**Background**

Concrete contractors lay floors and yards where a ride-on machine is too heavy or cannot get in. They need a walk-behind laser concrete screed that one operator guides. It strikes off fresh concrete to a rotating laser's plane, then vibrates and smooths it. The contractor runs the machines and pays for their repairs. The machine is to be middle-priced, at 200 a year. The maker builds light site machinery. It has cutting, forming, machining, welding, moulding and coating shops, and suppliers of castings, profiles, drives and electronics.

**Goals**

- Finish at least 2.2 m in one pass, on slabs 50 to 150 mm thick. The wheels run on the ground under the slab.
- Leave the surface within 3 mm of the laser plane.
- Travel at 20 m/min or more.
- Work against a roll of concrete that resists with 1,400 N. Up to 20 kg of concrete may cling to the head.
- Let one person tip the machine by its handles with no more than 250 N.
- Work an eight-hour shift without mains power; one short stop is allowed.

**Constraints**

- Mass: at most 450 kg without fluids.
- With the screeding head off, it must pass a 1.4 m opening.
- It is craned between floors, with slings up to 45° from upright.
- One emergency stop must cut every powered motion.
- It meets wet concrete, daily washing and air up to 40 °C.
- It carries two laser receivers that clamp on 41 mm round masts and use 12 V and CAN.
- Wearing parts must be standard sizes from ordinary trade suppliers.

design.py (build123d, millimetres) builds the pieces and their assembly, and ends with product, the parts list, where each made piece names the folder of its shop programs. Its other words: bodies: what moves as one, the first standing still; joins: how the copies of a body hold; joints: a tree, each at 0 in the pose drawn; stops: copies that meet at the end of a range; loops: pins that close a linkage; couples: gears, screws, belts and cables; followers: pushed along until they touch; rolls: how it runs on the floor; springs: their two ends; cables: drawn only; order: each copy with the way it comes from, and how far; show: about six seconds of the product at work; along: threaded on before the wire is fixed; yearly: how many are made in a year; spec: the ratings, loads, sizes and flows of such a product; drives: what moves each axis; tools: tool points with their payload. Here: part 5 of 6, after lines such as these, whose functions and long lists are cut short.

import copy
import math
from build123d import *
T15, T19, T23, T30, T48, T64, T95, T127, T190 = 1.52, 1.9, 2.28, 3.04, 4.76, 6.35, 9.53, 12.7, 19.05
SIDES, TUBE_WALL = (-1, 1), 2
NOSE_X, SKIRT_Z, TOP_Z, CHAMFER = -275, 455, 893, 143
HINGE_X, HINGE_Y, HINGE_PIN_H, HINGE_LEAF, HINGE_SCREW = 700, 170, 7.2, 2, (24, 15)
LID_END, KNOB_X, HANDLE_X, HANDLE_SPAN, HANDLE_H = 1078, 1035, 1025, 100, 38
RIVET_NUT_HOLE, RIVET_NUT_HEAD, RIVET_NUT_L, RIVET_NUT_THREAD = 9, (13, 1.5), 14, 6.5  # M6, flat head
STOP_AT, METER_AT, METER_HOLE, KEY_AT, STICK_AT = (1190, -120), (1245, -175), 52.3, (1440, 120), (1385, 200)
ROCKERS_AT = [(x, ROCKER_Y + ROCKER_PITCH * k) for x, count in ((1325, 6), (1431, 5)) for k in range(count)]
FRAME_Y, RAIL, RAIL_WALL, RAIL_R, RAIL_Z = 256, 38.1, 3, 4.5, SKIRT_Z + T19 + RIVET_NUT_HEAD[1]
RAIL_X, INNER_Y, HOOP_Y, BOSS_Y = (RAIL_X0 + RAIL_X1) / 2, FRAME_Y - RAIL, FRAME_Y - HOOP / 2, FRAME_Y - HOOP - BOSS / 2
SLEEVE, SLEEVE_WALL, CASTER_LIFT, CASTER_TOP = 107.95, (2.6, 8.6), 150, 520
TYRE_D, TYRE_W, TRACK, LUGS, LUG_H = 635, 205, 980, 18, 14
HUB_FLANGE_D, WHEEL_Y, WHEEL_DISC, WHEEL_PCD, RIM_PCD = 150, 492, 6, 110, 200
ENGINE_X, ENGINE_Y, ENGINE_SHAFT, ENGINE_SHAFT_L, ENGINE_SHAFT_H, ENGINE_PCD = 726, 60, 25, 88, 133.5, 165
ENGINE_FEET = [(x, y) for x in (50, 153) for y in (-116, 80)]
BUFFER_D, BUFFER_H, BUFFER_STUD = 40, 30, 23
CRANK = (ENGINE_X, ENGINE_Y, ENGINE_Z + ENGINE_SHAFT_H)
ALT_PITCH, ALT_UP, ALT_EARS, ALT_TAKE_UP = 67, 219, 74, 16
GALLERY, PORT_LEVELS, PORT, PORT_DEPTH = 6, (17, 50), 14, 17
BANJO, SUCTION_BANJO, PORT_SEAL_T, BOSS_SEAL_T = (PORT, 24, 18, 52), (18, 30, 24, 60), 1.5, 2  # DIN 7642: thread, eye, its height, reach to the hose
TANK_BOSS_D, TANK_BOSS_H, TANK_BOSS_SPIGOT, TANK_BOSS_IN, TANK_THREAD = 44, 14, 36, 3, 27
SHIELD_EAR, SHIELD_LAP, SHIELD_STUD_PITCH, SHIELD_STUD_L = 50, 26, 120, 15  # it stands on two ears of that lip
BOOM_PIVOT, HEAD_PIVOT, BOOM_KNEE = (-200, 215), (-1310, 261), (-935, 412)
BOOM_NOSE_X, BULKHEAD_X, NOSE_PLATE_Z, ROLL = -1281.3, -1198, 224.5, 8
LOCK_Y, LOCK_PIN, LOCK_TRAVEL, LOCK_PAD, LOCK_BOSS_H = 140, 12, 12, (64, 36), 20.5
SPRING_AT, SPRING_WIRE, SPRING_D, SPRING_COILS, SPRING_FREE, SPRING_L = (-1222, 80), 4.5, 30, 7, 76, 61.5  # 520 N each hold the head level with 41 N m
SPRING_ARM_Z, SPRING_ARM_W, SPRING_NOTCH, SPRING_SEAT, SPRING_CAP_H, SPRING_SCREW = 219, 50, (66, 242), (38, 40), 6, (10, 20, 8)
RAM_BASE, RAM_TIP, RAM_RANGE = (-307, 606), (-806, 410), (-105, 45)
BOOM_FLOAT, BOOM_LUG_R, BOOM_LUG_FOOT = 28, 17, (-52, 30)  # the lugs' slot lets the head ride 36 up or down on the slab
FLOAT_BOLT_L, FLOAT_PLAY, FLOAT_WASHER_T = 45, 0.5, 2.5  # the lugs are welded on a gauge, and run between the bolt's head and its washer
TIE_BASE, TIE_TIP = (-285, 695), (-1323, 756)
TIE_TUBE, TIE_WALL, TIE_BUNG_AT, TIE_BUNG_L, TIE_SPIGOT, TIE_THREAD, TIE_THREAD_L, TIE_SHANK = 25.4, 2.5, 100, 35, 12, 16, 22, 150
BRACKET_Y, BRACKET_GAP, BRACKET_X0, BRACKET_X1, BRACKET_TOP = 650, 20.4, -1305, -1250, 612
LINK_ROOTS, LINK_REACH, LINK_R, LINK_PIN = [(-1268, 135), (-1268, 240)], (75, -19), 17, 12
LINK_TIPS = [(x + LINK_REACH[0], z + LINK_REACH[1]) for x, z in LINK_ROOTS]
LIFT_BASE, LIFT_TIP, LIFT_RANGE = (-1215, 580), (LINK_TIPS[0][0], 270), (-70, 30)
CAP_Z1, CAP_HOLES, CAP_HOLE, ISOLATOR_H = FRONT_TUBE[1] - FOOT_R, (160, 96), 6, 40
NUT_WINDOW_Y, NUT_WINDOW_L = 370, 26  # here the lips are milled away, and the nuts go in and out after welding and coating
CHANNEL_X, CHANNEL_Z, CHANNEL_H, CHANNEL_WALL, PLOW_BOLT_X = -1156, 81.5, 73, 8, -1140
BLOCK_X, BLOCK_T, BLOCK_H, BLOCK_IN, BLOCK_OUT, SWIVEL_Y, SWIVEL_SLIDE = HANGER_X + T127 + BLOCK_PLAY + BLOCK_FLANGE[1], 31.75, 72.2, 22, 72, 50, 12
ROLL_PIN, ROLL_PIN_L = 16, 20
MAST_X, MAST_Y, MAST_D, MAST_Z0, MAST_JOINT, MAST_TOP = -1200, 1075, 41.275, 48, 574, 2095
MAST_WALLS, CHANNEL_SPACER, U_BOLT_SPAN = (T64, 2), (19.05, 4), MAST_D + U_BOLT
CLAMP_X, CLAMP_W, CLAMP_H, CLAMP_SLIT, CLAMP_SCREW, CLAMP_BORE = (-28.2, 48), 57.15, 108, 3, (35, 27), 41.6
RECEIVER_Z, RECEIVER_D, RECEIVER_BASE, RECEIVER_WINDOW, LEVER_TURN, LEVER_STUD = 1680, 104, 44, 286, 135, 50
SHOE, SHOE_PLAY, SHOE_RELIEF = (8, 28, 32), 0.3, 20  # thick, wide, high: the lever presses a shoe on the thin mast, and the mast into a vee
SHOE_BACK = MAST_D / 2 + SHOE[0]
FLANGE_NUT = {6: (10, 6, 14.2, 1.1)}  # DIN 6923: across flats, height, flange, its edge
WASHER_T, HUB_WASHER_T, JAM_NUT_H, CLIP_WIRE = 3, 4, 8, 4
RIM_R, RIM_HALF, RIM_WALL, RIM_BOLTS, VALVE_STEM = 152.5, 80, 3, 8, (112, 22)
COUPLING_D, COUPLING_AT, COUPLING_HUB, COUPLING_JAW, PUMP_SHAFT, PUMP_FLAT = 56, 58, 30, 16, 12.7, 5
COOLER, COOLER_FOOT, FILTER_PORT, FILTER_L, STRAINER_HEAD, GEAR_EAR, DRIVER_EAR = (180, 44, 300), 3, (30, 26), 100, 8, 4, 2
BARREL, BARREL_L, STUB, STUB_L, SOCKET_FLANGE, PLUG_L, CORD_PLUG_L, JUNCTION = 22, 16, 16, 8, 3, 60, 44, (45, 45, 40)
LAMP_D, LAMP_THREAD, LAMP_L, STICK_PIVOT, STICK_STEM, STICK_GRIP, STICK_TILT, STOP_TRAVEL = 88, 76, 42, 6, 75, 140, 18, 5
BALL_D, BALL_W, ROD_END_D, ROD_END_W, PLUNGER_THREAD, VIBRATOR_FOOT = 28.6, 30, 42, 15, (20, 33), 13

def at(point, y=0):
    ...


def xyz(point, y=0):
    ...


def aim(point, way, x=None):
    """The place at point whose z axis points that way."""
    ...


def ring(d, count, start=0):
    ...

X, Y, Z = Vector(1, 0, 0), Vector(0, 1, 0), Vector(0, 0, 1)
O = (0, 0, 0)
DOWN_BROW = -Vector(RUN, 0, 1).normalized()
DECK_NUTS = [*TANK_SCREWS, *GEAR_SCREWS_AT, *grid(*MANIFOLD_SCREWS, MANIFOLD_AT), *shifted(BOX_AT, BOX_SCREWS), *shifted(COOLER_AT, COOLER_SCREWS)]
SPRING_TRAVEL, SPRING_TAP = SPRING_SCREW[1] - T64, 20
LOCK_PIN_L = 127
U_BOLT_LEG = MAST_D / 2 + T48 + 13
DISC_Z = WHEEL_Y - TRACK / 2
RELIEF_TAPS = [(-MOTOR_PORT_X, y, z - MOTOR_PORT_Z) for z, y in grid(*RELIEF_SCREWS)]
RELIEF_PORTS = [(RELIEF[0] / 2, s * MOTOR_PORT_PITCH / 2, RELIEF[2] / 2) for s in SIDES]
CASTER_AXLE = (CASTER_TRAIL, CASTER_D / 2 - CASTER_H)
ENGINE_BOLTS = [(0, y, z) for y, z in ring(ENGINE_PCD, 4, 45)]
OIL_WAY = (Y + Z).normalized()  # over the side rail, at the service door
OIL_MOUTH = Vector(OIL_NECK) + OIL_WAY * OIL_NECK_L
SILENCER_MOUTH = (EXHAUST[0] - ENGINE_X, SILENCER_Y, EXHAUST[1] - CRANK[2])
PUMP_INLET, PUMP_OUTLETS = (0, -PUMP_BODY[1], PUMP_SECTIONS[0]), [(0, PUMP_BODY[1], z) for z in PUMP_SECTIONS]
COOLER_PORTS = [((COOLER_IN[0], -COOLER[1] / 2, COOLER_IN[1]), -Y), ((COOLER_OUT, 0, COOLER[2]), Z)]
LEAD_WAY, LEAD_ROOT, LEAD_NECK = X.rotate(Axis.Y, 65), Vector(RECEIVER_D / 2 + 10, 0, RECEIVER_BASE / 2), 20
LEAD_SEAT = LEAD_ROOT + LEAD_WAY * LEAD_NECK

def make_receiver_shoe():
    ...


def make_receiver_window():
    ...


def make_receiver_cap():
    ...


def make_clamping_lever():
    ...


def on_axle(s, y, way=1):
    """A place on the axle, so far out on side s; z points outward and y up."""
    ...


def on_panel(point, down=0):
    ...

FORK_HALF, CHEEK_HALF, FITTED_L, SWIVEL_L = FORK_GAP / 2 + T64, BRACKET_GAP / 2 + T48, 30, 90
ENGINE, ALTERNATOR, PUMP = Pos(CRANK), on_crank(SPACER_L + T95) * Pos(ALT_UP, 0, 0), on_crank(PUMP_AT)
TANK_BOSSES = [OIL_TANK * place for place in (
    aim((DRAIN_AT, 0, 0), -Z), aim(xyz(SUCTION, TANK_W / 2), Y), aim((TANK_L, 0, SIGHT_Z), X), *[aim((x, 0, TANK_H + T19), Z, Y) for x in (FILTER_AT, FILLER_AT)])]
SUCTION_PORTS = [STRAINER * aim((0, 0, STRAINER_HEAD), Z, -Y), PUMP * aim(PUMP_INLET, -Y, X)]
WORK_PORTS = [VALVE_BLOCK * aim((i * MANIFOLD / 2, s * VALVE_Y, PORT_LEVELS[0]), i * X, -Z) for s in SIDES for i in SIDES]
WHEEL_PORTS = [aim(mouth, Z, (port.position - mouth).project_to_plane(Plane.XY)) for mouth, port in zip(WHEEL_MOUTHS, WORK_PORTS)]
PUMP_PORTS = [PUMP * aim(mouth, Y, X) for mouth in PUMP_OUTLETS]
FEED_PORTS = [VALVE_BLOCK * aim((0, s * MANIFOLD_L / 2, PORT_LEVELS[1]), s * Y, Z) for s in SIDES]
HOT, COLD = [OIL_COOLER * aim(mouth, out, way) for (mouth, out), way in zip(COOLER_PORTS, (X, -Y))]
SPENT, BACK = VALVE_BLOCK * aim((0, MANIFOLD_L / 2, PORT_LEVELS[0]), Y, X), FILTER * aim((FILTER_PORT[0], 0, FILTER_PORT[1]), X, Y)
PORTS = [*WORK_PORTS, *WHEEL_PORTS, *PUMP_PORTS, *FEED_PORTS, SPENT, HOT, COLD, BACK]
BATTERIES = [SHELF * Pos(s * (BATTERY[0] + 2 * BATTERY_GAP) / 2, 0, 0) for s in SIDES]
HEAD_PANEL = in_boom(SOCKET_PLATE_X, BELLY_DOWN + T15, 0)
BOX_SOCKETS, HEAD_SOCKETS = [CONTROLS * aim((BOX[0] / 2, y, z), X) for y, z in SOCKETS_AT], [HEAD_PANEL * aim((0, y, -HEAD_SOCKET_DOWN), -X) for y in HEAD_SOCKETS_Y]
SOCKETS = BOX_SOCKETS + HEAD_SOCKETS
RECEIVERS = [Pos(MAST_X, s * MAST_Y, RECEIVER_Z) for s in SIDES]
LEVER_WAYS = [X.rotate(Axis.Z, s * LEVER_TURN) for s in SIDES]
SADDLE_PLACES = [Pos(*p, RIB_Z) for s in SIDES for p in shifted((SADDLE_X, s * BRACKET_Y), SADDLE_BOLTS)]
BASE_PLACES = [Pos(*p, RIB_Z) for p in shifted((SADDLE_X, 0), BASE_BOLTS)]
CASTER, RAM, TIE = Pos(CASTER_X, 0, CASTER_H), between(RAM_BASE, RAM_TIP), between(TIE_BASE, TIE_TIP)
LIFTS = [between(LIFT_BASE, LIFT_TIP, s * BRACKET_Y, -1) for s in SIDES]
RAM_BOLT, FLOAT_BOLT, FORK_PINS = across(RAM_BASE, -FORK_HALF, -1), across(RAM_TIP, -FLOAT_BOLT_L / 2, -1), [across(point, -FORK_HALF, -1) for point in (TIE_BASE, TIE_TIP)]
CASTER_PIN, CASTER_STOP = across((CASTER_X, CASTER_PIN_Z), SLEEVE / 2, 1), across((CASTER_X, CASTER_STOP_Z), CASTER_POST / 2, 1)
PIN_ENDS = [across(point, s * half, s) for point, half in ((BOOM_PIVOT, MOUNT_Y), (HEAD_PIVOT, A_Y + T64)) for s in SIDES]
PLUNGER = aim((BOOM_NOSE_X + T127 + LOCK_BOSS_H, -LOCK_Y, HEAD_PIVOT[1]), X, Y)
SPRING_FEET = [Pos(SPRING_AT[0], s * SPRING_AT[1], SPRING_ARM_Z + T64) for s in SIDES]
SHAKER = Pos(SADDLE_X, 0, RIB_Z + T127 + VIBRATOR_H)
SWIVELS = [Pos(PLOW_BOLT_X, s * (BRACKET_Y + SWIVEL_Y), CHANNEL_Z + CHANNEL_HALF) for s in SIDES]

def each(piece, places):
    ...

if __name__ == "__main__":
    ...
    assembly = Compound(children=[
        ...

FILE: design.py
        *each(make_receiver_shoe(), [place * Pos(0, 0, RECEIVER_BASE / 2) * Rot(0, 0, s * LEVER_TURN) for s, place in zip(SIDES, RECEIVERS)]),  # Receiver shoe
        *each(make_receiver_window(), [place * Pos(0, 0, RECEIVER_BASE) for place in RECEIVERS]),  # Receiver window
        *each(make_receiver_cap(), [place * Pos(0, 0, RECEIVER_BASE + RECEIVER_WINDOW) for place in RECEIVERS]),  # Receiver cap
        *each(make_clamping_lever(), [place * aim(way * (SHOE_BACK + LEVER_STUD) + Z * RECEIVER_BASE / 2, way, Z) for place, way in zip(RECEIVERS, LEVER_WAYS)]),  # Clamping lever
    ])


# ---------------------------------------------------------------- product
WHITE, GREY, ZINC, BLACK = "#e4e6ea paint", "#46444a paint", "zinc steel", "black plastic"
STEEL, SHEET, TOUGH, SHAFTING = "mild steel S235", "steel DC01", "structural steel S355", "steel C45"
ALLOY, ALLOY_SHEET, ALLOY_SECTION = "aluminium 6061-T6", "aluminium 5052-H32", "aluminium 6063-T6"
PITCH = {3: 0.5, 4: 0.7, 5: 0.8, 6: 1, 8: 1.25, 10: 1.5, 12: 1.75, 16: 2, 20: 2.5}
HANDS = ("left", "right")


def made(names, material, finish):
    return {name: {"folder": name.lower().replace(" ", "_"), "material": material, "finish": finish} for name in names.split(", ")}


def standard(names, size, finish=ZINC):
    return {name: {"bought": size, "finish": finish} for name in names.split(", ")}


def unit(label, *parts):
    """The parts of one bought unit: (name, material, finish, grams, threads ...)."""
    return {name: {"bought": label, "material": material, "finish": finish, "grams": grams, **({"threads": list(threads)} if threads else {})} for name, material, finish, grams, *threads in parts}


def male(d, length, start=O, way=-Z, pitch=None):
    return {"male": True, "d": d, "pitch": pitch or PITCH[d], "from": list(Vector(start)), "to": list(Vector(start) + Vector(way) * length)}


def female(*size, **more):
    return {**male(*size, **more), "male": False}


def port(start, way, d=PORT):
    return female(d, 14, start, way, 1.5)


def of(names, lot=0):
    """Copies by name. "Bolt x4" is Bolt-1 to Bolt-4; lot 1 is the next four, those of the right side."""
    found = []
    for name in names.split(", "):
        name, _, count = name.partition(" x")
        found += [name] if name[-1].isdigit() else [f"{name}-{lot * int(count or 1) + n + 1}" for n in range(int(count or 1))]
    return found


def both(names):
    return of(names, 0) + of(names, 1)


def join(kind, names, others, lot=0):
    """Joins each of names to each of others."""
    return [[a, b, kind] for a in of(names, lot) for b in of(others, lot)]


def pairs(kind, names, others):
    """Joins others to names in turn."""
    return [[of(names)[n % len(of(names))], other, kind] for n, other in enumerate(of(others))]


def put(names, way=Z, travel=60, lot=0, **more):
    return {"put": [names] if names[0] == "@" else of(names, lot), "from": list(Vector(way).normalized()), "travel": travel, **more}


def onto(names, places, travel=60):
    """One step a copy, each along the axis of its place."""
    return [put(name, place.z_axis.direction, travel) for name, place in zip(of(names), places)]


def steer(names, *moves, lot=0):
    return {"put": [names] if names[0] == "@" else of(names, lot), "path": [list(Vector(move)) for move in moves]}


def group(name, steps):
    return {"group": name, "steps": steps}


def joint(name, kind, on, moves, point, axis, span=None, **more):
    return {"name": name, "type": kind, "on": on, "moves": moves, "at": list(Vector(point)), "axis": list(Vector(axis)), **({"range": list(span)} if span else {}), **more}


def loop(first, second, point, axis=Y, **more):
    return {"between": [first, second], "at": list(Vector(point)), "axis": list(axis), **more}


ROD_END_THREAD, BUNG_THREAD, LEFT_HAND = male(TIE_THREAD, 116, (0, 0, TIE_SHANK)), female(TIE_THREAD, TIE_THREAD_L, way=Z), {"left": True}
PIECES = {
    **made("Side rail, Cross rail, Console brow", TOUGH, WHITE),
    **made("Hoop, Post, Eye boss, Knob boss, Nose boss, Deck, Tower plate, Boom leg, Tray, Tray brace, Caster sleeve, Caster post, Caster foot, Battery shelf, Lifting lug, Panel ledge, Panel bar, Grip tube", STEEL, WHITE),
    **made("Sleeve pad, Hanger cheek, Hanger back, Mast bracket", STEEL, WHITE),
    **made("Console side, Console back, Switch panel, Hood, Lid, Left panel, Right panel, Service door", SHEET, WHITE),
    **made("Axle plate, Axle beam, Housing flange, Hub flange, Engine plate, Pump ring, Pump plate, Belt guard, Pump sleeve, Pump flange, Tank foot, Tank boss, Battery strap", STEEL, GREY),
    **made("Boom back, Boom belly, Boom lug, Cable hook, Socket plate, Nose plate, Lock boss, Bulkhead, Spring seat, Lock pad, Tie tube, Tie bung, LH bung", STEEL, GREY),
    **made("Left A plate, Right A plate, Stay, Lift bracket, Mount cap, Pump spacer, Box rim", STEEL, GREY),
    **made("Tank wrap, Tank wall, Tank side, Tank top, Control box, Box side, Box cover", SHEET, GREY), **made("Box gasket", "foam", "black rubber"),
    **made("Bearing housing, Hub boss, Boom side, Boom rib, Cross tube, Pivot tube, Trunnion, Roll sleeve, Roll spindle, Spring arm", TOUGH, GREY),
    **made("Cone spacer", TOUGH, "steel"), **made("Spring cap", SHAFTING, ZINC), **made("Roll spring", "spring steel", ZINC),
    **made("Wheel shaft", SHAFTING, "steel"), **made("Muff, Pulley", SHAFTING, "blackened steel"), **made("Boom pin, Head pin", SHAFTING, "chrome"),
    **made("Plate", ALLOY_SECTION, GREY), **made("Plate end, Saddle", ALLOY_SHEET, GREY), **made("Vibrator base", ALLOY, GREY),
    **made("Plow, Lower mast, Upper mast", ALLOY_SECTION, WHITE), **made("Wing", ALLOY_SHEET, WHITE), **made("Mast clamp", ALLOY, WHITE),
    **made("Link, Channel spacer, Manifold", ALLOY, "aluminium"), **made("Swivel block, Sliding block", ALLOY, "hard anodised aluminium"),
    **made("Control board", "FR4", "green"), **made("Heat shield", ALLOY_SHEET, "aluminium"),

    **standard("Housing bolt", "ISO4017 M12x25"), **standard("Wheel bolt", "ISO4017 M12x20", "blackened steel"), **standard("Engine bolt", "ISO4017 M10x25"), **standard("Mast bolt", "ISO4017 M10x120"),
    **standard("Alternator bolt, Wing bolt, Bed bolt", "ISO4017 M8x20"), **standard("Rim bolt, Saddle bolt", "ISO4017 M8x16"), **standard("Cap bolt", "ISO4017 M8x12"),
    **standard("Base bolt", "ISO4017 M8x25"), **standard("Deck screw", "ISO4017 M6x12"), **standard("Pump screw", "ISO4762 M10x25"), **standard("Clamp screw", "ISO4762 M8x55"), **standard("Relief screw", "ISO4762 M8x45"),
    **standard("Motor screw", "ISO4762 M12x30"), **standard("Bracket screw", "ISO4762 M8x70"), **standard("Vibrator screw", "ISO4762 M8x25"), **standard("Caster stop", "ISO4762 M8x16"),
    **standard("Manifold screw", "ISO4762 M6x80"), **standard("Valve screw", "ISO4762 M5x50"), **standard("Set screw", "ISO4026 M6x10"), **standard("Board screw", "ISO7045 M3x6"),
    **standard("Skirt screw", "ISO7380 M6x20"), **standard("Nose screw", "ISO7380 M6x10"), **standard("Handle screw, Panel screw", "ISO7380 M5x10"), **standard("Door screw, Hinge screw", "ISO7380 M4x8"), **standard("Cover screw", "ISO7380 M4x10"),
    **standard("Mount nut, Isolator nut, Wing nut, U-bolt nut, Caster nut", "ISO7040 M8"), **standard("Link nut, Swivel nut, Mast nut", "ISO7040 M10"),
    **standard("Actuator nut", "ISO7040 M12"), **standard("Spindle nut", "ISO7040 M16"), **standard("Hub nut", "ISO7040 M20"), **standard("Jam nut", "ISO4035 M16"),
    **standard("Float washer", "ISO7089 M12"), **standard("Spindle washer, Fork washer", "ISO7089 M16"), **standard("Pin washer", "ISO7089 M20"), **standard("Standoff", "STANDOFF M3x8"),
    **standard("Deck nut, Shelf nut", "CLINCH M6"), **standard("Door nut, Hinge nut", "CLINCH M4"), **standard("Shield stud", f"STUD M6x{SHIELD_STUD_L}"),
    **unit("serrated flange nut M6, class 8, zinc plated, DIN 6923", ("Shield nut", "steel, class 8", ZINC, 3.8, female(6, FLANGE_NUT[6][1], way=Z))),
    **unit("blind rivet nut M6, flat head, sheet 0.5-3, steel", ("Rivet nut", ZINC, ZINC, 4.3, female(6, RIVET_NUT_THREAD, (0, 0, -RIVET_NUT_L), Z))),
    **unit("conical spring washer DIN 6796 M12, 13 x 29 x 3", ("Housing washer", "spring steel", ZINC, 12)),
    **unit("large washer ISO 7093 M20, 22 x 60 x 4", ("Hub washer", "steel", ZINC, 77)),
    **unit("shim ring DIN 988, 10 x 16 x 1", ("Mast shim", "steel", ZINC, 1)),
    **unit("T-slot nut with sprung ball, slot 8, M8, 22 long", ("Slot nut", "steel", ZINC, 13, female(8, 7.6, (0, 0, 1.2)))),
    **unit("parallel key DIN 6885 A 10 x 8 x 63", ("Hub key", SHAFTING, "steel", 38)),
    **unit("parallel key DIN 6885 A 8 x 7 x 80", ("Crank key", SHAFTING, "steel", 34)),
    **unit("ball lock pin 20 x 109, T handle, stainless, 170 kN double shear", ("Caster pin", "stainless steel 304", "stainless steel", 320), ("Pin handle", "pa6", BLACK, 30)),
    **unit("clevis pin ISO 2341 B 16 x 60", ("Fork pin", "steel", ZINC, 109)),
    **unit("R-clip 4 mm, on a 20 mm pin, DIN 11024", ("Pin clip", "spring steel", ZINC, 18)),
    **unit("R-clip 4 mm, on an M20 shaft end, DIN 11024", ("Hub clip", "spring steel", ZINC, 18)),
    **unit("R-clip 4 mm, on a 16 mm pin, DIN 11024", ("Fork clip", "spring steel", ZINC, 17)),
    **unit("hexagon shoulder bolt 12 x 30, M10, 10.9", ("Link bolt", "steel 10.9", ZINC, 52, male(10, 15, (0, 0, -FITTED_L)))),
    **unit("hexagon shoulder bolt 12 x 90, M10, 10.9", ("Swivel bolt", "steel 10.9", ZINC, 105, male(10, 15, (0, 0, -SWIVEL_L)))),
    **unit("hexagon shoulder bolt 16 x 43, M12, 10.9", ("Actuator bolt", "steel 10.9", ZINC, 123, male(12, 18, (0, 0, -2 * FORK_HALF)))),
    **unit("hexagon shoulder bolt 16 x 45, M12, 10.9", ("Float bolt", "steel 10.9", ZINC, 128, male(12, 20, (0, 0, -FLOAT_BOLT_L)))),
    **unit("shoulder screw ISO 7379 16 x 20, M12, hardened stainless", ("Shoulder screw", "stainless steel 420, hardened", "stainless steel", 82, male(12, 16, (0, 0, -ROLL_PIN_L)))),
    **unit("shoulder screw ISO 7379 10 x 20, M8, 12.9", ("Spring screw", "steel 12.9", "blackened steel", 27, male(8, 13, (0, 0, -SPRING_SCREW[1])))),
    **unit("U-bolt M8 for 41 mm tube", ("U-bolt", "steel", ZINC, 61, *[male(8, 22, (U_BOLT_LEG, s * U_BOLT_SPAN / 2, 0), -X) for s in SIDES])),
    **unit("swivel eye bolt M12 x 20, 500 kg at any angle", ("Eye bolt", "forged alloy steel", ZINC, 230, male(12, 20))),
    **unit("star knob 40, M8x20 stud, DIN 6336", ("Star knob", "pa6 on a steel stud", BLACK, 30, male(8, 20))),
    **unit("flanged composite bush 20 x 23 x 21.5, flange 30", ("Pivot bush", "mild steel strip with sintered bronze and PTFE lining", "tin-plated steel", 20)),
    **unit("wrapped composite bush 12 x 14 x 20", ("Link bush", "mild steel strip with sintered bronze and PTFE lining", "tin-plated steel", 6)),
    **unit("flanged polymer bush 16 x 18 x 9, flange 24, dry-running, 80 MPa", ("Block bush", "PA6-GF30 with solid lubricant", "#55565a plastic", 1)),
    **unit("taper roller bearing 30207, 35 x 72 x 18.25", ("Bearing cup", "bearing steel 100Cr6", "ground steel", 106), ("Bearing cone", "bearing steel 100Cr6", "ground steel", 214)),
    **unit("rotary shaft seal 50 x 72 x 8, type AS, nbr", ("Shaft seal", "rubber", "black rubber", 37)),
    **unit("rubber buffer mount 40 x 30 M8, stud 23 mm and tapped hole", ("Mount stud", ZINC, ZINC, 28, male(8, BUFFER_STUD)), ("Mount rubber", "rubber, 55 shore a", "black rubber", 37),
           ("Mount socket", ZINC, ZINC, 22, female(8, 8, (0, 0, BUFFER_H)))),
    **unit("soft rubber buffer mount 40 x 40 M8, stud 23 mm and tapped hole", ("Isolator stud", ZINC, ZINC, 28, male(8, BUFFER_STUD)), ("Isolator rubber", "rubber, 40 shore a", "black rubber", 49),
           ("Isolator socket", ZINC, ZINC, 22, female(8, 8, (0, 0, ISOLATOR_H)))),
    **unit("index plunger M20x1.5, pin 12, travel 12, with rest position", ("Plunger body", ZINC, ZINC, 66, male(*PLUNGER_THREAD, pitch=1.5)), ("Plunger pin", "steel pin with a pa6 knob", BLACK, 66)),
    **unit("rod end M16, male, right-hand, shank 150 long, bore 16, ball 30 wide, 23 kN", ("Rod end", "steel", ZINC, 290, ROD_END_THREAD), ("Rod ball", "bearing steel 100Cr6", "ground steel", 62)),
    **unit("rod end M16, male, left-hand, shank 150 long, bore 16, ball 30 wide, 23 kN", ("LH rod end", "steel", ZINC, 290, ROD_END_THREAD | LEFT_HAND), ("LH rod ball", "bearing steel 100Cr6", "ground steel", 62)),
    **unit("thin nut M16, left-hand, 24 across flats, 8 high", ("LH jam nut", "steel", ZINC, 20, female(TIE_THREAD, JAM_NUT_H, way=Z) | LEFT_HAND)),
    **unit("stainless torque hinge 76 x 50, barrel 14, 4 N m, for M4", ("Fixed leaf", "stainless steel", "stainless steel", 68), ("Moving leaf", "stainless steel", "stainless steel", 40)),
    **unit("bridge handle, 100 centres, M5 inserts", ("Lid handle", "pa6, glass-filled", BLACK, 45, *[female(5, 12, (0, s * HANDLE_SPAN / 2, 0), Z) for s in SIDES])),
    **unit("handle grip for 25.4 tube, 130 long", ("Grip", "rubber", "black rubber", 80)),
    **unit("clamping lever 60, M8 x 50", ("Clamping lever", "zinc die-cast on a steel stud", "black paint", 85, male(8, LEVER_STUD))),
    **unit("ATV wheel 25x8-12, two-piece steel rim, 4 x 110", ("Tyre", "rubber", "#232427 rubber", 8200),
           ("Rim", "steel", "#1c1c1e paint", 5200, *[female(8, WHEEL_DISC + 6, (x, y, DISC_Z + WHEEL_DISC)) for x, y in ring(RIM_PCD, RIM_BOLTS, 10)])),
    **unit("swivel castor 200 with brake, M20 stem, 350 kg", ("Caster stem", "steel", ZINC, 420, male(20, 25, way=Z)), ("Caster fork", "steel", ZINC, 1700),
           ("Caster wheel", "aluminium", "#b9b8b6 paint", 900), ("Caster tread", "rubber", "#2c2c2a rubber", 560)),
    **unit("orbital hydraulic motor 315 cm3, SAE A, splined shaft 32, 550 N m, manifold ports, speed sensor",
           ("Wheel motor", "cast iron", "#1f4f9c paint", 8300, *[female(8, 16, mouth, X) for mouth in RELIEF_TAPS]), ("Motor shaft", "hardened steel", "steel", 600)),
    **unit("motor-mounted cross-port relief valve 14 MPa, with tow screw", ("Relief block", "steel", ZINC, 1100, *[port(mouth, -Z) for mouth in RELIEF_PORTS])),
    **unit("petrol engine 389 cm3, 9.6 kW, electric start, shaft 25",
           ("Engine block", "aluminium", "#77787a paint", 23750, *[female(8, 18, p, X) for p in ENGINE_BOLTS], *[female(10, 16, (x, y, -ENGINE_SHAFT_H), Z) for x, y in ENGINE_FEET], female(20, 14, OIL_MOUTH, -OIL_WAY)),
           ("Fan cover", "steel", "#b5231c paint", 2400), ("Fuel tank", "steel", "#26262a paint", 2300), ("Silencer", "steel", "black paint", 3000, female(30, 15, SILENCER_MOUTH, Y, 1.5)), ("Crankshaft", "forged steel", "steel", 550)),
    **unit("oil filler cap with dipstick M20", ("Dipstick", "pa6", "#c9cbd0 plastic", 14, male(20, 12))),
    **unit("spark arrester M30x1.5", ("Spark arrester", "stainless steel", "black paint", 110, male(30, 15, pitch=1.5))),
    **unit("jaw coupling hub 56, bore 25 with keyway", ("Engine hub", "aluminium", "aluminium", 175, female(6, 15, (0, COUPLING_D / 2, COUPLING_HUB / 2), -Y))),
    **unit("jaw coupling hub 56, bore 12.7 with flat", ("Pump hub", "aluminium", "aluminium", 205, female(6, 21, (0, COUPLING_D / 2, COUPLING_HUB / 2), -Y))),
    **unit("jaw coupling spider 56, 35 N m", ("Spider", "polyurethane rubber", "#d9642a plastic", 24)),
    **unit("twin gear pump 2 x 1.6 cm3, SAE A, with two 14 MPa relief valves",
           ("Pump", "aluminium", "aluminium", 2900, port(PUMP_INLET, Y, SUCTION_BANJO[0]), *[port(mouth, -Y) for mouth in PUMP_OUTLETS]), ("Pump shaft", "hardened steel", "steel", 70)),
    **unit("alternator 14 V 60 A with regulator, output and earth studs", ("Alternator", "aluminium", "aluminium", 3800, *[female(8, 14, (0, s * ALT_EARS, 0), Z) for s in SIDES]), ("Alternator rotor", "steel", ZINC, 390)),
    **unit("link wedge belt SPZ, 9.7 x 8, pitch length 687", ("Belt", "rubber", "black rubber", 48)),
    **unit("proportional solenoid valve 4/3 tandem centre, ISO 4401-03, 12 V 1.8 A", ("Valve", "cast iron", "#2b2d33 paint", 1900)),
    **unit("banjo hose end DIN 7642, eye 14, swaged on 6 mm hose, 22 MPa", ("Hose end", "steel", ZINC, 95)),
    **unit("banjo hose end DIN 7642, eye 18, swaged on 12 mm hose", ("Suction end", "steel", ZINC, 170)),
    **unit("banjo bolt DIN 7643 M14x1.5", ("Banjo bolt", "steel", ZINC, 46, male(PORT, 12, (0, 0, -BANJO[2] - 2 * PORT_SEAL_T), pitch=1.5))),
    **unit("banjo bolt DIN 7643 M18x1.5", ("Suction bolt", "steel", ZINC, 83, male(SUCTION_BANJO[0], 12, (0, 0, -SUCTION_BANJO[2] - 2 * PORT_SEAL_T), pitch=1.5))),
    **unit("bonded washer for M14 ports, 14.7 x 22 x 1.5, nbr lip", ("Port seal", "steel", ZINC, 2.3)),
    **unit("bonded washer for M18 ports, 18.7 x 26 x 1.5, nbr lip", ("Suction seal", "steel", ZINC, 2.8)),
    **unit("bonded washer for M27 ports, 27.3 x 35 x 2, nbr lip", ("Boss seal", "steel", ZINC, 5.5)),
    **unit("domed oil sight glass M27x2", ("Sight glass", "polycarbonate", "clear", 25, male(TANK_THREAD, 14, pitch=2))),
    **unit("magnetic drain plug M27x2", ("Drain plug", "steel", ZINC, 122, male(TANK_THREAD, 14, pitch=2))),
    **unit("suction strainer M27x2, 125 um", ("Strainer", "steel", ZINC, 150, male(TANK_THREAD, 14, pitch=2), port((0, 0, STRAINER_HEAD), -Z, SUCTION_BANJO[0]))),
    **unit("tank-top return filter M27x2, 10 um", ("Return filter", "aluminium", "aluminium", 450, male(TANK_THREAD, 14, pitch=2), port((FILTER_PORT[0], 0, FILTER_PORT[1]), -X))),
    **unit("filler breather cap M27x2", ("Filler cap", "pa6", BLACK, 60, male(TANK_THREAD, 14, pitch=2))),
    **unit("oil cooler 1.2 kW with fan 12 V 30 W", ("Oil cooler", "aluminium", "black paint", 2800, *[port(mouth, -out) for mouth, out in COOLER_PORTS])),
    **unit("lead battery 12 V 22 Ah, AGM", ("Battery", "lead cells in abs", BLACK, 6500)),
    **unit("battery clamp with terminal fuse 12 V 100 A", ("Terminal fuse", "copper in pa6", "#b3261e plastic", 60)),
    **unit("fuse box 12 V, fuse 100 A, self-resetting breakers 50, 25, 15, 10, 10 and 3 A, with earth bar and vibrator relay 70 A, 240 A making", ("Fuse box", "pa6", BLACK, 320)),
    **unit("contactor 12 V 100 A", ("Contactor", "pa6", BLACK, 450)),
    **unit("tilt sensor, two axes, CAN, 12 V", ("Tilt sensor", "aluminium", "aluminium", 180)),
    **unit("H-bridge motor driver module 12 V 30 A, with current sense", ("Bridge driver", "aluminium", "black paint", 70)),
    **unit("circular socket M22, IP67, 30 A a pole, coded by its insert, 2 to 32 poles", ("Socket", "brass", "nickel", 45, male(BARREL, BARREL_L, pitch=1.5), male(STUB, STUB_L, (0, 0, SOCKET_FLANGE), Z, 1))),
    **unit("circular plug with gland for cable 7 to 12, IP67, 30 A a pole, coded like its socket", ("Plug", "brass and pa6", "#38383a plastic", 60, female(STUB, STUB_L, way=Z, pitch=1))),
    **unit("keyed circular plug M16, IP67, 4 poles", ("Cord plug", "brass and pa6", "#38383a plastic", 35, female(STUB, STUB_L, way=Z, pitch=1))),
    **unit("blanking plug M22x1.5", ("Blanking plug", "pa6", BLACK, 6, male(BARREL, 10, pitch=1.5))),
    **{name: part for name in ("Socket nut", "Junction nut", "Switch nut") for name, part in unit("panel nut M22x1.5", (name, "brass", "nickel", 10, female(BARREL, 5, way=Z, pitch=1.5))).items()},
    **unit("rubber grommet for a 60 mm hole, 60 x 52, 3 mm panel", ("Loom grommet", "rubber", "black rubber", 11)),
    **unit("rubber grommet for a 30 mm hole, 30 x 22, 3 mm panel", ("Front grommet", "rubber", "black rubber", 5)),
    **unit("CAN junction, two keyed sockets, M22", ("Junction", "pa6", BLACK, 110, male(BARREL, BARREL_L, pitch=1.5), *[male(STUB, STUB_L, (0, s * JUNCTION[1] / 2, JUNCTION[2] / 2), s * Y, 1) for s in SIDES])),
    **unit("LED work lamp 88, 12 V 12 W", ("Lamp", "aluminium", "chrome", 210, male(LAMP_THREAD, 14, pitch=1.5)), ("Lamp lens", "polycarbonate", "clear", 40)),
    **unit("ring nut M76x1.5", ("Lamp ring", "pa6", BLACK, 15, female(LAMP_THREAD, 8, way=Z, pitch=1.5))),
    **unit("rocker switch 12 V 20 A, cut-out 37 x 21", ("Rocker", "pa6", BLACK, 25)),
    **unit("potentiometer 10 k with knob, M22", ("Dial", "pa6", BLACK, 35, male(BARREL, 14, pitch=1.5))),
    **unit("ignition key switch 12 V 20 A, M22", ("Key switch", "zinc die-cast", "chrome", 70, male(BARREL, 14, pitch=1.5))),
    **unit("battery master switch 12 V 200 A, M22", ("Master switch", "pa6", "#c9cbd0 plastic", 90, male(BARREL, 14, pitch=1.5))),
    **unit("emergency stop 40, M22, latching, one opening and one closing contact", ("Stop switch", "pa6", BLACK, 45, male(BARREL, 14, pitch=1.5)), ("Stop button", "pa6", "#d8281e plastic", 20)),
    **unit("joystick, two axes, spring-centred, outputs 10 to 90 %, off-centre contact 10 A, M22", ("Joystick base", "pa6", BLACK, 90, male(BARREL, 14, pitch=1.5)), ("Joystick stem", "stainless steel", "chrome", 65), ("Joystick grip", "pa6", BLACK, 110)),
    **unit("hour meter and voltmeter 52, 12 V", ("Meter", "abs", BLACK, 80, male(52, 20, pitch=1.5))),
    **unit("ring nut M52x1.5", ("Meter ring", "pa6", BLACK, 8, female(52, 8, way=Z, pitch=1.5))),
    **unit("linear actuator 12 V 20 A, 6 kN, stroke 150, self-locking, with end switches, position sensor and manual override",
           ("Boom actuator", "aluminium", "#26272b paint", 4700), ("Boom wiper", "pa6", BLACK, 30), ("Boom rod", "stainless steel", "chrome", 1100)),
    **unit("linear actuator 12 V 7 A, 1200 N, stroke 100, self-locking, with end switches",
           ("Plow actuator", "aluminium", "#cfd1d4 paint", 950), ("Plow wiper", "pa6", BLACK, 15), ("Plow rod", "aluminium", "aluminium", 180)),
    **unit("vibrator motor 12 V 400 W, permanent magnet, 4000 rpm, starting torque 6 N m, weights settable from 0.5 to 2 kN",
           ("Vibrator", "aluminium", "#e2481f paint", 3300), ("Weight cover", "aluminium", "#e2481f paint", 140), ("Vibrator rotor", "steel", "steel", 1600)),
    **unit("laser receiver, 360 degrees, CAN, 12 V, with shoe clamp for a 41 mm mast",
           ("Receiver base", "aluminium", "#c8c9c8 paint", 620, male(STUB, STUB_L, LEAD_SEAT, LEAD_WAY, 1),
            *[female(8, 21, way * (SHOE_BACK + SHOE_PLAY) + Z * RECEIVER_BASE / 2, way) for way in LEVER_WAYS]),
           ("Receiver shoe", "aluminium", "aluminium", 22), ("Receiver window", "polycarbonate", "#7d0f20 plastic", 850), ("Receiver cap", "aluminium", "#c8c9c8 paint", 160)),
}

for name in ("Pin clip", "Fork clip", "Hub clip"):
    PIECES[name]["flexible"] = True
PIECES["Tie bung"]["threads"], PIECES["LH bung"]["threads"] = [BUNG_THREAD], [BUNG_THREAD | LEFT_HAND]

BODIES = {
    "chassis": [],
    "caster post": of("Caster post, Caster foot, Caster stem, Caster stop, Caster nut"), "caster pin": of("Caster pin, Pin handle"),
    "caster": of("Caster fork"), "caster wheel": of("Caster wheel, Caster tread"),
    "crank": of("Crankshaft, Crank key, Pulley, Engine hub, Spider, Pump hub, Pump shaft, Set screw x3"), "alternator": of("Alternator rotor"),
    "lid": of("Lid, Moving leaf x2, Lid handle, Handle screw x2") + of("Hinge screw x4, Hinge nut x4", 1),
    "stop button": of("Stop button"), "joystick": of("Joystick stem, Joystick grip"),
    "boom": of("Boom back, Boom belly, Boom side x2, Boom rib x3, Cable hook x6, Boom lug x2, Nose plate, Lock boss, Bulkhead, Pivot tube, Roll sleeve, Pivot bush x2, Pivot bush-5, Pivot bush-6, Plunger body")
    + of("Spring seat x2, Socket plate") + [name for n in range(len(BOX_SOCKETS), len(SOCKETS)) for name in of("Socket, Socket nut, Plug", n)],
    "roll lock": of("Plunger pin"), "boom actuator": of("Boom actuator, Boom wiper"), "boom rod": of("Boom rod"), "float bolt": of("Float bolt, Float washer, Actuator nut-2"),
    "tie rod": of("Tie tube, Tie bung, Jam nut, Rod end, LH bung, LH jam nut, LH rod end"),
    "trunnion": of("Roll spindle, Trunnion, Lock pad x2, Spring arm x2, Roll spring x2, Spindle washer, Spindle nut, Pivot bush-3, Pivot bush-4"),
    "head": of("Left A plate, Right A plate, Stay, Cross tube x2, Lift bracket x4, Mount cap x2, Cap bolt x8, Plate, Plate end x2, Saddle x2, Vibrator base, Vibrator, Weight cover x2, Vibrator screw x4, Head pin")
    + of("Pin washer x2, Pin clip x2", 1) + of("Fork pin-2, Fork washer-2, Fork clip-2, LH rod ball") + of("Isolator stud x8, Isolator rubber x8, Isolator socket x8, Isolator nut x8, Slot nut x16, Saddle bolt x8, Base bolt x8")
    + [name for lot in (0, 2) for name in of("Link bolt x3, Link nut x3", lot)],
    "vibrator": of("Vibrator rotor"),
    "left block": of("Swivel block, Block bush x2"), "right block": of("Sliding block-1, Block bush x2", 1),
    "plow": of("Plow") + both("Swivel bolt, Swivel nut, Wing, Wing bolt x2, Wing nut x2, Mast bracket, Channel spacer x2, Mast bolt x2, Mast nut x2, U-bolt x2, U-bolt nut x4, Lower mast, Upper mast")
    + both("Mast shim x2, Mast clamp, Clamp screw x2"),
}

JOINS = [
    *join("weld", "Side rail x2", "Cross rail x4, Deck, Tray"),
    *pairs("weld", "Side rail x2", "Hoop x2, Post x6, Boom leg x2, Axle plate x2, Tray brace x2, Console side x2"), *pairs("weld", "Hoop x2", "Post x6, Eye boss x2, Knob boss x2, Nose boss x2"),
    *join("weld", "Tower plate x2", "Cross rail x2"), *join("weld", "Axle plate x2", "Axle beam"), *join("weld", "Tray brace x2", "Tray"), *join("weld", "Cross rail-4", "Sleeve pad, Console back"), *join("weld", "Sleeve pad", "Caster sleeve"),
    *join("weld", "Console side x2", "Console back, Console brow, Panel bar x2, Grip tube"), *pairs("weld", "Console side x2", "Panel ledge x2"), *join("weld", "Console brow", "Lifting lug"),
    *join("weld", "Battery shelf", "Post-5, Post-6, Console back"), *join("press", "Shelf nut x2, Shield stud x2", "Battery shelf"),
    *join("press", "Grip x2", "Grip tube"), *join("weld", "Caster post", "Caster foot"),
    *pairs("weld", "Bearing housing x2, Hub boss x2", "Housing flange x2, Hub flange x2"),
    *join("weld", "Pump plate", "Pump sleeve, Belt guard, Pump spacer x4"), *join("weld", "Pump sleeve", "Pump flange"), *join("weld", "Pump ring", "Pump spacer x4"),
    *join("weld", "Tank wrap", "Tank wall, Tank side, Tank top, Tank foot x2"), *join("weld", "Tank top", "Tank wall, Tank side"), *pairs("weld", "Tank boss x5", "Tank wrap, Tank side, Tank wrap, Tank top, Tank top"),
    *join("weld", "Box side x2", "Control box, Box rim"), *join("weld", "Control box", "Box rim"),
    *join("press", f"Deck nut x{len(DECK_NUTS)}", "Deck"), *join("press", "Door nut x6", "Right panel"), *join("press", "Hinge nut x4", "Hood"), *join("press", "Hinge nut x4", "Lid-1", 1),
    *pairs("clamp", "Terminal fuse x2", "Battery x2"), *join("press", "Standoff x12", "Control box"), *join("snap", f"Rocker x{len(ROCKERS_AT)}", "Switch panel"),
    *join("weld", "Boom back", "Boom side x2, Boom rib x3, Boom lug x2, Nose plate, Bulkhead"), *join("weld", "Boom side x2", "Boom rib x3, Boom belly, Nose plate, Bulkhead, Pivot tube"),
    *join("weld", "Roll sleeve", "Nose plate, Bulkhead"), *join("weld", "Nose plate", "Lock boss"), *join("weld", "Boom belly", "Cable hook x6, Socket plate"), *join("weld", "Bulkhead", "Spring seat x2"),
    *pairs("press", "Pivot bush x6", "Pivot tube, Pivot tube, Trunnion, Trunnion, Roll sleeve, Roll sleeve"), *join("weld", "Trunnion", "Roll spindle, Lock pad x2, Spring arm x2"), *join("weld", "Tie bung, LH bung", "Tie tube"),
    *pairs("clamp", "Pin clip x4, Fork clip x2, Hub clip x2", "Boom pin, Boom pin, Head pin, Head pin, Fork pin x2, Wheel shaft x2"),
    *join("weld", "Cross tube x2", "Left A plate, Right A plate, Lift bracket x4"), *join("weld", "Stay", "Left A plate, Right A plate"),
    *join("weld", "Plate", "Plate end x2"), *pairs("press", "Block bush x4", "Swivel block, Swivel block, Sliding block, Sliding block"),
    *[[f"Link bush-{n + 1}", f"Link-{n // 2 + 1}", "press"] for n in range(8)],
]

JOINTS = [
    joint("caster pin", "slide", "chassis", "caster pin", CASTER_PIN.position, Y, (0, LOCK_PIN_L + 2), loose=True),
    joint("caster lift", "slide", "chassis", "caster post", CASTER.position, Z, (0, CASTER_LIFT), after={"caster pin": LOCK_PIN_L + 2}, holds_by=of("Caster pin, Caster post")),
    joint("caster swivel", "hinge", "caster post", "caster", CASTER.position, Z),
    joint("caster wheel", "hinge", "caster", "caster wheel", (CASTER * at(CASTER_AXLE)).position, Y),
    joint("engine", "hinge", "chassis", "crank", CRANK, -X),
    joint("alternator", "hinge", "chassis", "alternator", ALTERNATOR.position, -X),
    joint("stop button", "slide", "chassis", "stop button", on_panel(STOP_AT).position, Z, (-STOP_TRAVEL, 0), holds_by=of("Stop switch, Stop button")),
    joint("joystick", "ball", "chassis", "joystick", on_panel(STICK_AT, -STICK_PIVOT).position, Z, (-STICK_TILT, STICK_TILT), holds_by=of("Joystick base, Joystick stem")),
    joint("boom", "hinge", "chassis", "boom", xyz(BOOM_PIVOT), Y, (-8, 17)),
    joint("boom actuator swing", "hinge", "chassis", "boom actuator", xyz(RAM_BASE), Y, (-8, 22)),
    joint("boom lift", "slide", "boom actuator", "boom rod", xyz(RAM_TIP), RAM.z_axis.direction, RAM_RANGE, after={"boom float.slide": 0}),  # it lifts once its bolt has come to the slot's end
    joint("boom float", "turn-slide", "boom", "float bolt", xyz(RAM_TIP), -X, about=list(Y), range={"slide": [0, BOOM_FLOAT]}, holds_by="load"),  # the head's weight holds it at 0; the slab under the plate moves it
    joint("roll lock", "slide", "boom", "roll lock", PLUNGER.position, X, (0, LOCK_TRAVEL), holds_by=of("Plunger body, Plunger pin")),
    joint("head roll", "hinge", "boom", "trunnion", xyz(HEAD_PIVOT), X, (-ROLL, ROLL), after={"roll lock": LOCK_TRAVEL}, holds_by=of("Plunger pin, Lock pad")),  # locked for travel; unlocked, it follows the slab, and its springs level it when it is lifted
    joint("head pitch", "hinge", "trunnion", "head", xyz(HEAD_PIVOT), Y, (-17, 8)),
    joint("tie rod", "ball", "chassis", "tie rod", xyz(TIE_BASE), TIE.z_axis.direction, (-20, 20)),
    joint("vibrator", "hinge", "head", "vibrator", SHAKER.position, Y),
    joint("plow yaw", "hinge", "left block", "plow", SWIVELS[0].position, Z, (-1, 1)),
]
LOOPS = [loop("boom rod", "float bolt", xyz(RAM_TIP)), loop("tie rod", "head", xyz(TIE_TIP), type="ball")]
LOOPS += [loop("right block", "plow", (PLOW_BOLT_X, BRACKET_Y + SWIVEL_Y, CHANNEL_Z + s * BLOCK_H / 3), Z, type="slot", along=list(Y)) for s in SIDES]

# The actuators' screws lock themselves. The wheels have no brake: the valves' closed ports stop them, but they creep, so it is parked with the boom afloat.
# The plate then bears 820 N and the braked caster 1100 N, which hold it on over 10 degrees; after a stop or without current the head is wound down by hand.
# It is balanced just behind its axle, so that one person can tip it by the grips; it travels with the head low, and takes ramps with the head uphill.
DRIVES = [
    {"joint": "boom lift", "by": of("Boom actuator, Boom rod"), "rated": 6000, "peak": 6000, "speed": 12, "brake": True},
    {"joint": "vibrator", "by": of("Vibrator, Vibrator rotor"), "rated": 0.95, "peak": 6, "speed": 24000, "brake": False},
]

SPRINGS, FOLLOWERS, STOPS = [], [], [{"joint": "boom float.slide", "at": end, "between": of("Float bolt, Boom lug")} for end in (0, BOOM_FLOAT)]
KNOB_TURNS, LEVER_TURNS = [360 * length / PITCH[8] for length in (20, 24)]
for k, (s, hand) in enumerate(zip(SIDES, HANDS)):
    y = s * BRACKET_Y
    BODIES |= {
        f"{hand} wheel": of("Motor shaft, Muff, Bearing cone x2, Cone spacer, Wheel shaft, Hub key, Hub boss, Hub flange, Hub washer, Hub nut, Hub clip, Rim, Tyre, Rim bolt x8, Wheel bolt x4", k),
        f"{hand} knob": of("Star knob", k), f"{hand} lever": of("Clamping lever", k), f"{hand} spring cap": of("Spring cap, Spring screw", k),
        f"{hand} receiver": of(f"Receiver base, Receiver shoe, Receiver window, Receiver cap, Cord plug-{3 + k}", k),
        f"{hand} lower link": of("Link, Link bush x2", 2 * k), f"{hand} upper link": of("Link, Link bush x2", 2 * k + 1),
        f"{hand} actuator": of("Plow actuator, Plow wiper", k), f"{hand} rod": of("Plow rod", k),
        f"{hand} hanger": of("Hanger cheek x2, Hanger back, Shoulder screw", k) + of("Link bolt x3, Link nut x3", 2 * k + 1),
    }
    JOINS += [
        *join("press", "Bearing housing", "Bearing cup x2, Shaft seal", k), *join("weld", "Lift bracket x2", "Mount cap", k), *join("weld", "Hanger cheek x2", "Hanger back", k),
        *join("crimp", "Side rail", "Rivet nut x4", k), *join("clamp", "Mast clamp", "Lower mast, Upper mast", k), *join("clamp", "U-bolt x2", "Lower mast", k),
    ]
    JOINTS += [
        joint(f"{hand} wheel", "hinge", "chassis", f"{hand} wheel", on_axle(s, TRACK / 2).position, Y),
        joint(f"{hand} knob", "screw", "chassis", f"{hand} knob", (KNOB_X, s * BOSS_Y, TOP_Z), Z, (0, KNOB_TURNS), pitch=PITCH[8], comes_out=True),
        joint(f"{hand} spring cap", "slide", "trunnion", f"{hand} spring cap", SPRING_FEET[k].position, Z, (-SPRING_TRAVEL, 0)),
        joint(f"{hand} lower link", "hinge", "head", f"{hand} lower link", xyz(LINK_ROOTS[0], y), Y, (-56, 26)),
        joint(f"{hand} upper link", "hinge", "head", f"{hand} upper link", xyz(LINK_ROOTS[1], y), Y, (-56, 26)),
        joint(f"{hand} hanger", "hinge", f"{hand} lower link", f"{hand} hanger", xyz(LINK_TIPS[0], y), Y, (-26, 56)),
        joint(f"{hand} actuator swing", "hinge", "head", f"{hand} actuator", xyz(LIFT_BASE, y), Y, (-1, 4)),
        joint(f"{hand} plow lift", "slide", f"{hand} actuator", f"{hand} rod", xyz(LIFT_TIP, y), LIFTS[k].z_axis.direction, LIFT_RANGE, after={"roll lock": LOCK_TRAVEL}),
        joint(f"{hand} block", "hinge", f"{hand} hanger", f"{hand} block", (BLOCK_X, y, CHANNEL_Z), X, (-5, 5)),
        joint(f"{hand} receiver", "slide", "plow", f"{hand} receiver", RECEIVERS[k].position, Z, (MAST_JOINT + CLAMP_H / 2 - RECEIVER_Z, MAST_TOP - RECEIVER_Z),
              comes_out=True, after={f"{hand} lever": 360}, holds_by=of("Clamping lever, Receiver shoe", k)),  # the lever draws the shoe tight on the mast; loosened, it also turns on it
        joint(f"{hand} lever", "screw", f"{hand} receiver", f"{hand} lever", RECEIVERS[k].position + Z * RECEIVER_BASE / 2, LEVER_WAYS[k], (0, LEVER_TURNS), pitch=PITCH[8], comes_out=True),
    ]
    LOOPS += [loop(f"{hand} upper link", f"{hand} hanger", xyz(LINK_TIPS[1], y)), loop(f"{hand} rod", f"{hand} hanger", xyz(LIFT_TIP, y))]
    SPRINGS += [{"copy": f"Roll spring-{k + 1}", "from": ["trunnion", list(SPRING_FEET[k].position)], "to": [f"{hand} spring cap", list(SPRING_FEET[k].position + Z * SPRING_L)]}]
    FOLLOWERS += [{"joint": f"{hand} spring cap", "between": of("Spring cap, Spring seat", k), "toward": 1}]
    STOPS += [{"joint": f"{hand} spring cap", "at": end, "between": of(names, k)} for end, names in ((0, "Spring screw, Spring arm"), (-SPRING_TRAVEL, "Spring cap, Spring arm"))]
    DRIVES += [
        {"joint": f"{hand} wheel", "by": of("Wheel motor, Motor shaft", k), "rated": 450, "peak": 550, "speed": 75, "brake": False},
        {"joint": f"{hand} plow lift", "by": of("Plow actuator, Plow rod", k), "rated": 1200, "peak": 1200, "speed": 20, "brake": True},
    ]
JOINTS += [joint("lid", "hinge", "chassis", "lid", (HINGE_X, 0, TOP_Z + HINGE_PIN_H), -Y, (0, 175), after={f"{hand} knob": KNOB_TURNS for hand in HANDS}, holds_by=of("Fixed leaf, Moving leaf"))]


def hub_steps(k, out):
    """One wheel's motor goes in from behind; its hub is built on the bench and bolted on from outside."""
    hand, key = HANDS[k], -SIDES[k] * X
    return [
        steer("Wheel motor, Motor shaft", -out * 58, Z * 15, X * 250, lot=k),
        steer("Motor screw x2", -out * 32, X * 55, Z * 8, X * 250, lot=k), put("Relief block", X, lot=k), put("Relief screw x4", X, lot=k),
        group(f"{hand} hub", [put("Hub boss", lot=k), put("Hub flange", out, lot=k)]),
        group(f"{hand} bearings", [
            put("Bearing housing", lot=k), put("Housing flange", -out, lot=k), put("Bearing cup, Bearing cone", -out, 140, 2 * k), put("Wheel shaft", -out, 320, k), put("Cone spacer", out, 220, k),
            put("Bearing cup, Bearing cone", out, 160, 2 * k + 1), put("Shaft seal", out, 140, k), put("Hub key", key, lot=k), put(f"@{hand} hub", out, 130), put("Hub washer", out, lot=k), put("Hub nut", out, lot=k),
            put("Muff", -out, 120, k)]),
        put(f"@{hand} bearings", out, 120), put("Housing washer x4", out, 20, k), put("Housing bolt x4", out, 40, k)]


def mount_steps(kind, lot, way):
    return [put(f"{kind} stud, {kind} rubber, {kind} socket", way, 30, 4 * lot + n) for n in range(4)] + [put(f"{kind} nut x4", -way, 25, lot)]


def banjo_steps(*ports, away=()):
    """At each port a seal, the hose's eye, a second seal and the hollow bolt."""
    steps = []
    for place in ports:
        known, (seal, end, bolt) = (PORTS, ("Port seal", "Hose end", "Banjo bolt")) if place in PORTS else (SUCTION_PORTS, ("Suction seal", "Suction end", "Suction bolt"))
        n, out = known.index(place), place.z_axis.direction
        steps += [steer(name, out * reach, *away, lot=lot) for name, reach, lot in ((seal, 15, 2 * n), (end, 15, n), (seal, 15, 2 * n + 1), (bolt, 45, n))]
    return steps


def panel_step(name, s):
    """A side panel goes up under the hood's lip, and swings in."""
    return steer(name, DOWN_BROW * 19, s * Y * 80) | {"turn": {"at": [0, s * (FRAME_Y + T19), TOP_Z - 5], "axis": list(X), "angle": 4 * s}}


def spring_steps(k, out):
    """Spring and cap slide in from the side, squeezed in a clamp; then the screw takes the preload."""
    name = f"{HANDS[k]} spring"
    return [group(name, [put("Spring cap", lot=k), put("Roll spring", -Z, 70, k)]), steer(f"@{name}", out * 41, -Z * 120), put("Spring screw", -Z, 45, k)]


def pin_steps(n):
    """A fork's pin, its washer and its clip."""
    return [put("Fork pin", -Y, 80, n), put("Fork washer", Y, 30, n), put("Fork clip", -FORK_PINS[n].x_axis.direction, 45, n)]


def clip_steps(n, place):
    return [put("Pin washer", place.z_axis.direction, 30, n), put("Pin clip", -place.x_axis.direction, 45, n)]


def slot_nut_steps():
    """Into the coated plate: each nut drops through the nearer window and slides to its place, the farthest first; its sprung ball keeps it there."""
    slides = [math.copysign(NUT_WINDOW_Y, place.position.Y) - place.position.Y for place in SADDLE_PLACES + BASE_PLACES]
    return [steer("Slot nut", Y * slide, Z * 60, lot=n) for n, slide in sorted(enumerate(slides), key=lambda nut: -abs(nut[1]))]


def lift_steps(k, out):
    """Links, hanger and actuator of one side."""
    hand = HANDS[k]
    steps = []
    for n in (2 * k, 2 * k + 1):
        steps += [group(f"link {n + 1}", [put("Link", lot=n), put("Link bush x2", Y, 30, n)]), put(f"@link {n + 1}", X)]
    return steps + [
        group(f"{hand} block", [put(("Swivel block", "Sliding block")[k]), put("Block bush", -X, 20, 2 * k), put("Block bush", X, 30, 2 * k + 1)]),
        group(f"{hand} hanger", [put("Hanger back", lot=k), put("Hanger cheek x2", -X, lot=k), put(f"@{hand} block", X), put("Shoulder screw", X, lot=k)]), put(f"@{hand} hanger", X),
        put("Plow actuator, Plow wiper, Plow rod", X, 80, k), put("Link bolt x6", out, lot=k), put("Link nut x6", -out, 30, k)]


def mast_steps(k, out):
    hand = HANDS[k]
    return [
        put("Wing", out, 90, k), put("Wing bolt x2", X, 25, k), put("Wing nut x2", -X, 30, k), put("Channel spacer x2", -X, lot=k),
        group(f"{hand} mast", [put("Mast bracket", lot=k), put("Lower mast", -X, lot=k), put("U-bolt x2", -X, 80, k), put("U-bolt nut x4", X, lot=k)]), put(f"@{hand} mast", -X, 70),
        put("Mast shim x2", out, 160, k), put("Mast bolt x2", -Z, 130, k), put("Mast nut x2", lot=k), put("Mast clamp", Z, 80, k), put("Upper mast", Z, 80, k), put("Clamp screw x2", Y, 90, k),
        put("Receiver base, Receiver shoe, Receiver window, Receiver cap", Z, 440, k), put("Clamping lever", LEVER_WAYS[k], 80, k)]


OUTS = [(k, s * Y) for k, s in enumerate(SIDES)]
BATTERY_WAY = (Z * 22, -X * 25, Z * 260)
ORDER = [
    # chassis
    put("Side rail"), put("Cross rail x4"), put("Side rail-2", Y), put("Axle plate x2", -Z), put("Axle beam", -Z), put("Boom leg x2", -Z), put("Tray", -Z), put("Tray brace x2", -X),
    group("deck", [put("Deck"), put(f"Deck nut x{len(DECK_NUTS)}", -Z, 20)]), put("@deck"),
    put("Tower plate x2"), put("Post x6"), put("Hoop x2"), put("Eye boss x2, Knob boss x2"), put("Nose boss x2", -X), put("Sleeve pad", X), put("Caster sleeve", X), put("Console back"),
    group("shelf", [put("Battery shelf"), put("Shelf nut x2", -Z, 20), put("Shield stud x2", X, 20)]), put("@shelf", -X, 120), put("Console side", -Y), put("Console side-2", Y), put("Console brow"), put("Lifting lug"), put("Panel ledge x2, Panel bar x2"), put("Grip tube", Y, 800),
    put("Rivet nut x8", -Z, 30), put("Grip", -Y, 150), put("Grip-2", Y, 150), put("Heat shield", -X, 20), put("Shield nut x2", -X, 20),
    *[step for k, out in OUTS for step in hub_steps(k, out)],
    group("caster", [put("Caster foot"), put("Caster post"), put("Caster stem, Caster fork, Caster wheel, Caster tread", -Z)]), put("@caster", -Z, 130),
    put("Caster pin, Pin handle", Y, 140), put("Caster stop", Y, 30), steer("Caster nut", -Y * 20, Z * 60),
    # power pack
    group("pump bracket", [
        put("Pump plate"), put("Pump spacer x4, Belt guard", X), put("Pump ring", X), put("Pump sleeve", -X), put("Pump flange", -X), put("Pump, Pump shaft", -X), put("Pump screw x2", -X, 110),
        put("Pump hub", X, 150), put("Set screw-3", -Y, 80), put("Alternator, Alternator rotor", -X), put("Alternator bolt x2", X)]),
    group("power pack", [
        put("Engine plate"), put("Engine block, Fan cover, Fuel tank, Silencer, Crankshaft"), put("Engine bolt x4", -Z), put("Crank key", Z, 10), put("Pulley", -X, 100), put("Engine hub", -X),
        put("Set screw x2", Y, 30), put("Spider", -X), put("@pump bracket", -X, 120), put("Bracket screw x4", -X, 120), {"put": of("Belt"), "in_place": "wound"}]),  # its links are closed round the pulleys
    *mount_steps("Mount", 0, Z), steer("@power pack", Z * 5, -X * 40, Z * 600), put("Bed bolt x4", Z, 30), *banjo_steps(SUCTION_PORTS[1], *PUMP_PORTS),
    # deck
    put("Loom grommet, Front grommet", Z, 20),
    group("tank", [
        put("Tank wrap"), put("Tank wall, Tank side"), put("Tank top"), put("Tank foot x2", -Z), *onto("Tank boss x5", TANK_BOSSES), *onto("Boss seal x5", TANK_BOSSES),
        *onto("Drain plug, Strainer, Sight glass, Return filter, Filler cap", TANK_BOSSES, 110)]),
    put("@tank", Z, 450), put("Deck screw x4"), *banjo_steps(SUCTION_PORTS[0], BACK),
    group("valve block", [put("Manifold"), put("Valve x2"), put("Valve screw x8", Z, 80), *banjo_steps(*WORK_PORTS)]),
    put("@valve block", Z, 450), put("Manifold screw x4", Z, 100), *banjo_steps(*WHEEL_PORTS, away=[X * 300]), *banjo_steps(*FEED_PORTS, SPENT),
    put("Oil cooler", Z, 450), put("Deck screw x2", lot=2), *banjo_steps(HOT, COLD),
    put("Fuse box, Contactor, Tilt sensor"), put("Deck screw x6", lot=1),
    group("controls", [
        put("Control box"), put("Box side", -Y), put("Box side-2", Y), put("Box rim"), put("Standoff x12", -Z), put("Socket x8", X), put("Socket nut x8", -X, 20), put("Control board", Z, 110), put("Bridge driver x3", Z, 110),
        put("Board screw x12", Z, 110), put("Box gasket"), put("Box cover"), put("Cover screw x8")]),
    steer("@controls", Z * 150, Y * 60, Z * 300), put("Deck screw x4", lot=3), put("Plug x8", X, 20),
    steer("Battery", BATTERIES[1].position - BATTERIES[0].position, *BATTERY_WAY), steer("Battery-2", *BATTERY_WAY),  # both come down on the right; the first slides across behind the heat shield
    put("Battery strap", Z, 320), put("Deck screw x2", lot=8), put("Terminal fuse x2", Z, 30),
    # boom
    group("trunnion", [put("Roll spindle"), put("Trunnion", Y, 220), put("Lock pad x2, Spring arm x2", X), put("Pivot bush-3", -Y), put("Pivot bush-4", Y)]),
    group("boom", [
        put("Boom back"), put("Boom side x2", -Z), put("Boom rib x3, Bulkhead", -Z, 80), put("Spring seat x2", -Z), put("Boom belly", -Z), put("Cable hook x6, Socket plate", -Z), put("Nose plate", -X), put("Lock boss", X, 30), put("Boom lug x2"),
        put("Pivot tube", Y, 460), put("Roll sleeve", -X, 120), put("Pivot bush", -Y), put("Pivot bush-2", Y), put("Pivot bush-5", -X), put("Pivot bush-6", X, 30),
        put("@trunnion", -X, 150), put("Spindle washer", X, 35), put("Spindle nut", X, 35), *[step for k, out in OUTS for step in spring_steps(k, out)],
        steer("Plunger body, Plunger pin", X * 48, -Z * 80), *onto("Socket-9, Socket-10, Socket-11", HEAD_SOCKETS, 30), put("Socket nut-9, Socket nut-10, Socket nut-11", HEAD_PANEL.x_axis.direction, 30)]),
    put("@boom", -X, 120), put("Boom pin", -Y, 520), *clip_steps(0, PIN_ENDS[0]), *clip_steps(1, PIN_ENDS[1]),
    steer("Boom actuator, Boom wiper, Boom rod", (-60, 0, 60)), put("Actuator bolt, Float bolt", -Y, 80), put("Float washer", Y, 30), put("Actuator nut x2", Y, 30),
    # head
    group("plate", [
        put("Plate"), put("Plate end", -Y), put("Plate end-2", Y), *slot_nut_steps(), put("Saddle x2, Vibrator base"), put("Saddle bolt x8, Base bolt x8"),
        put("Vibrator, Vibrator rotor, Weight cover x2"), put("Vibrator screw x4", Z, 130)]),
    group("head", [
        put("Left A plate, Right A plate"), put("Stay", Y, 400), put("Cross tube x2", Y, 900), put("Lift bracket x2", -Y), put("Lift bracket x2", Y, lot=1), put("Mount cap x2", -Z),
        *mount_steps("Isolator", 0, X), *mount_steps("Isolator", 1, -X), put("@plate", -Z, 120), steer("Cap bolt x4", X * 15, Y * 130), steer("Cap bolt x4", -X * 15, Y * 130, lot=1), *[step for k, out in OUTS for step in lift_steps(k, out)],
        group("plow", [put("Plow"), *[step for k, out in OUTS for step in mast_steps(k, out)]]), put("@plow", X, 150), put("Swivel bolt x2", Z, 110), put("Swivel nut x2", -Z)]),
    put("@head", -X, 300), put("Head pin", -Y, 400), *clip_steps(2, PIN_ENDS[2]), *clip_steps(3, PIN_ENDS[3]),
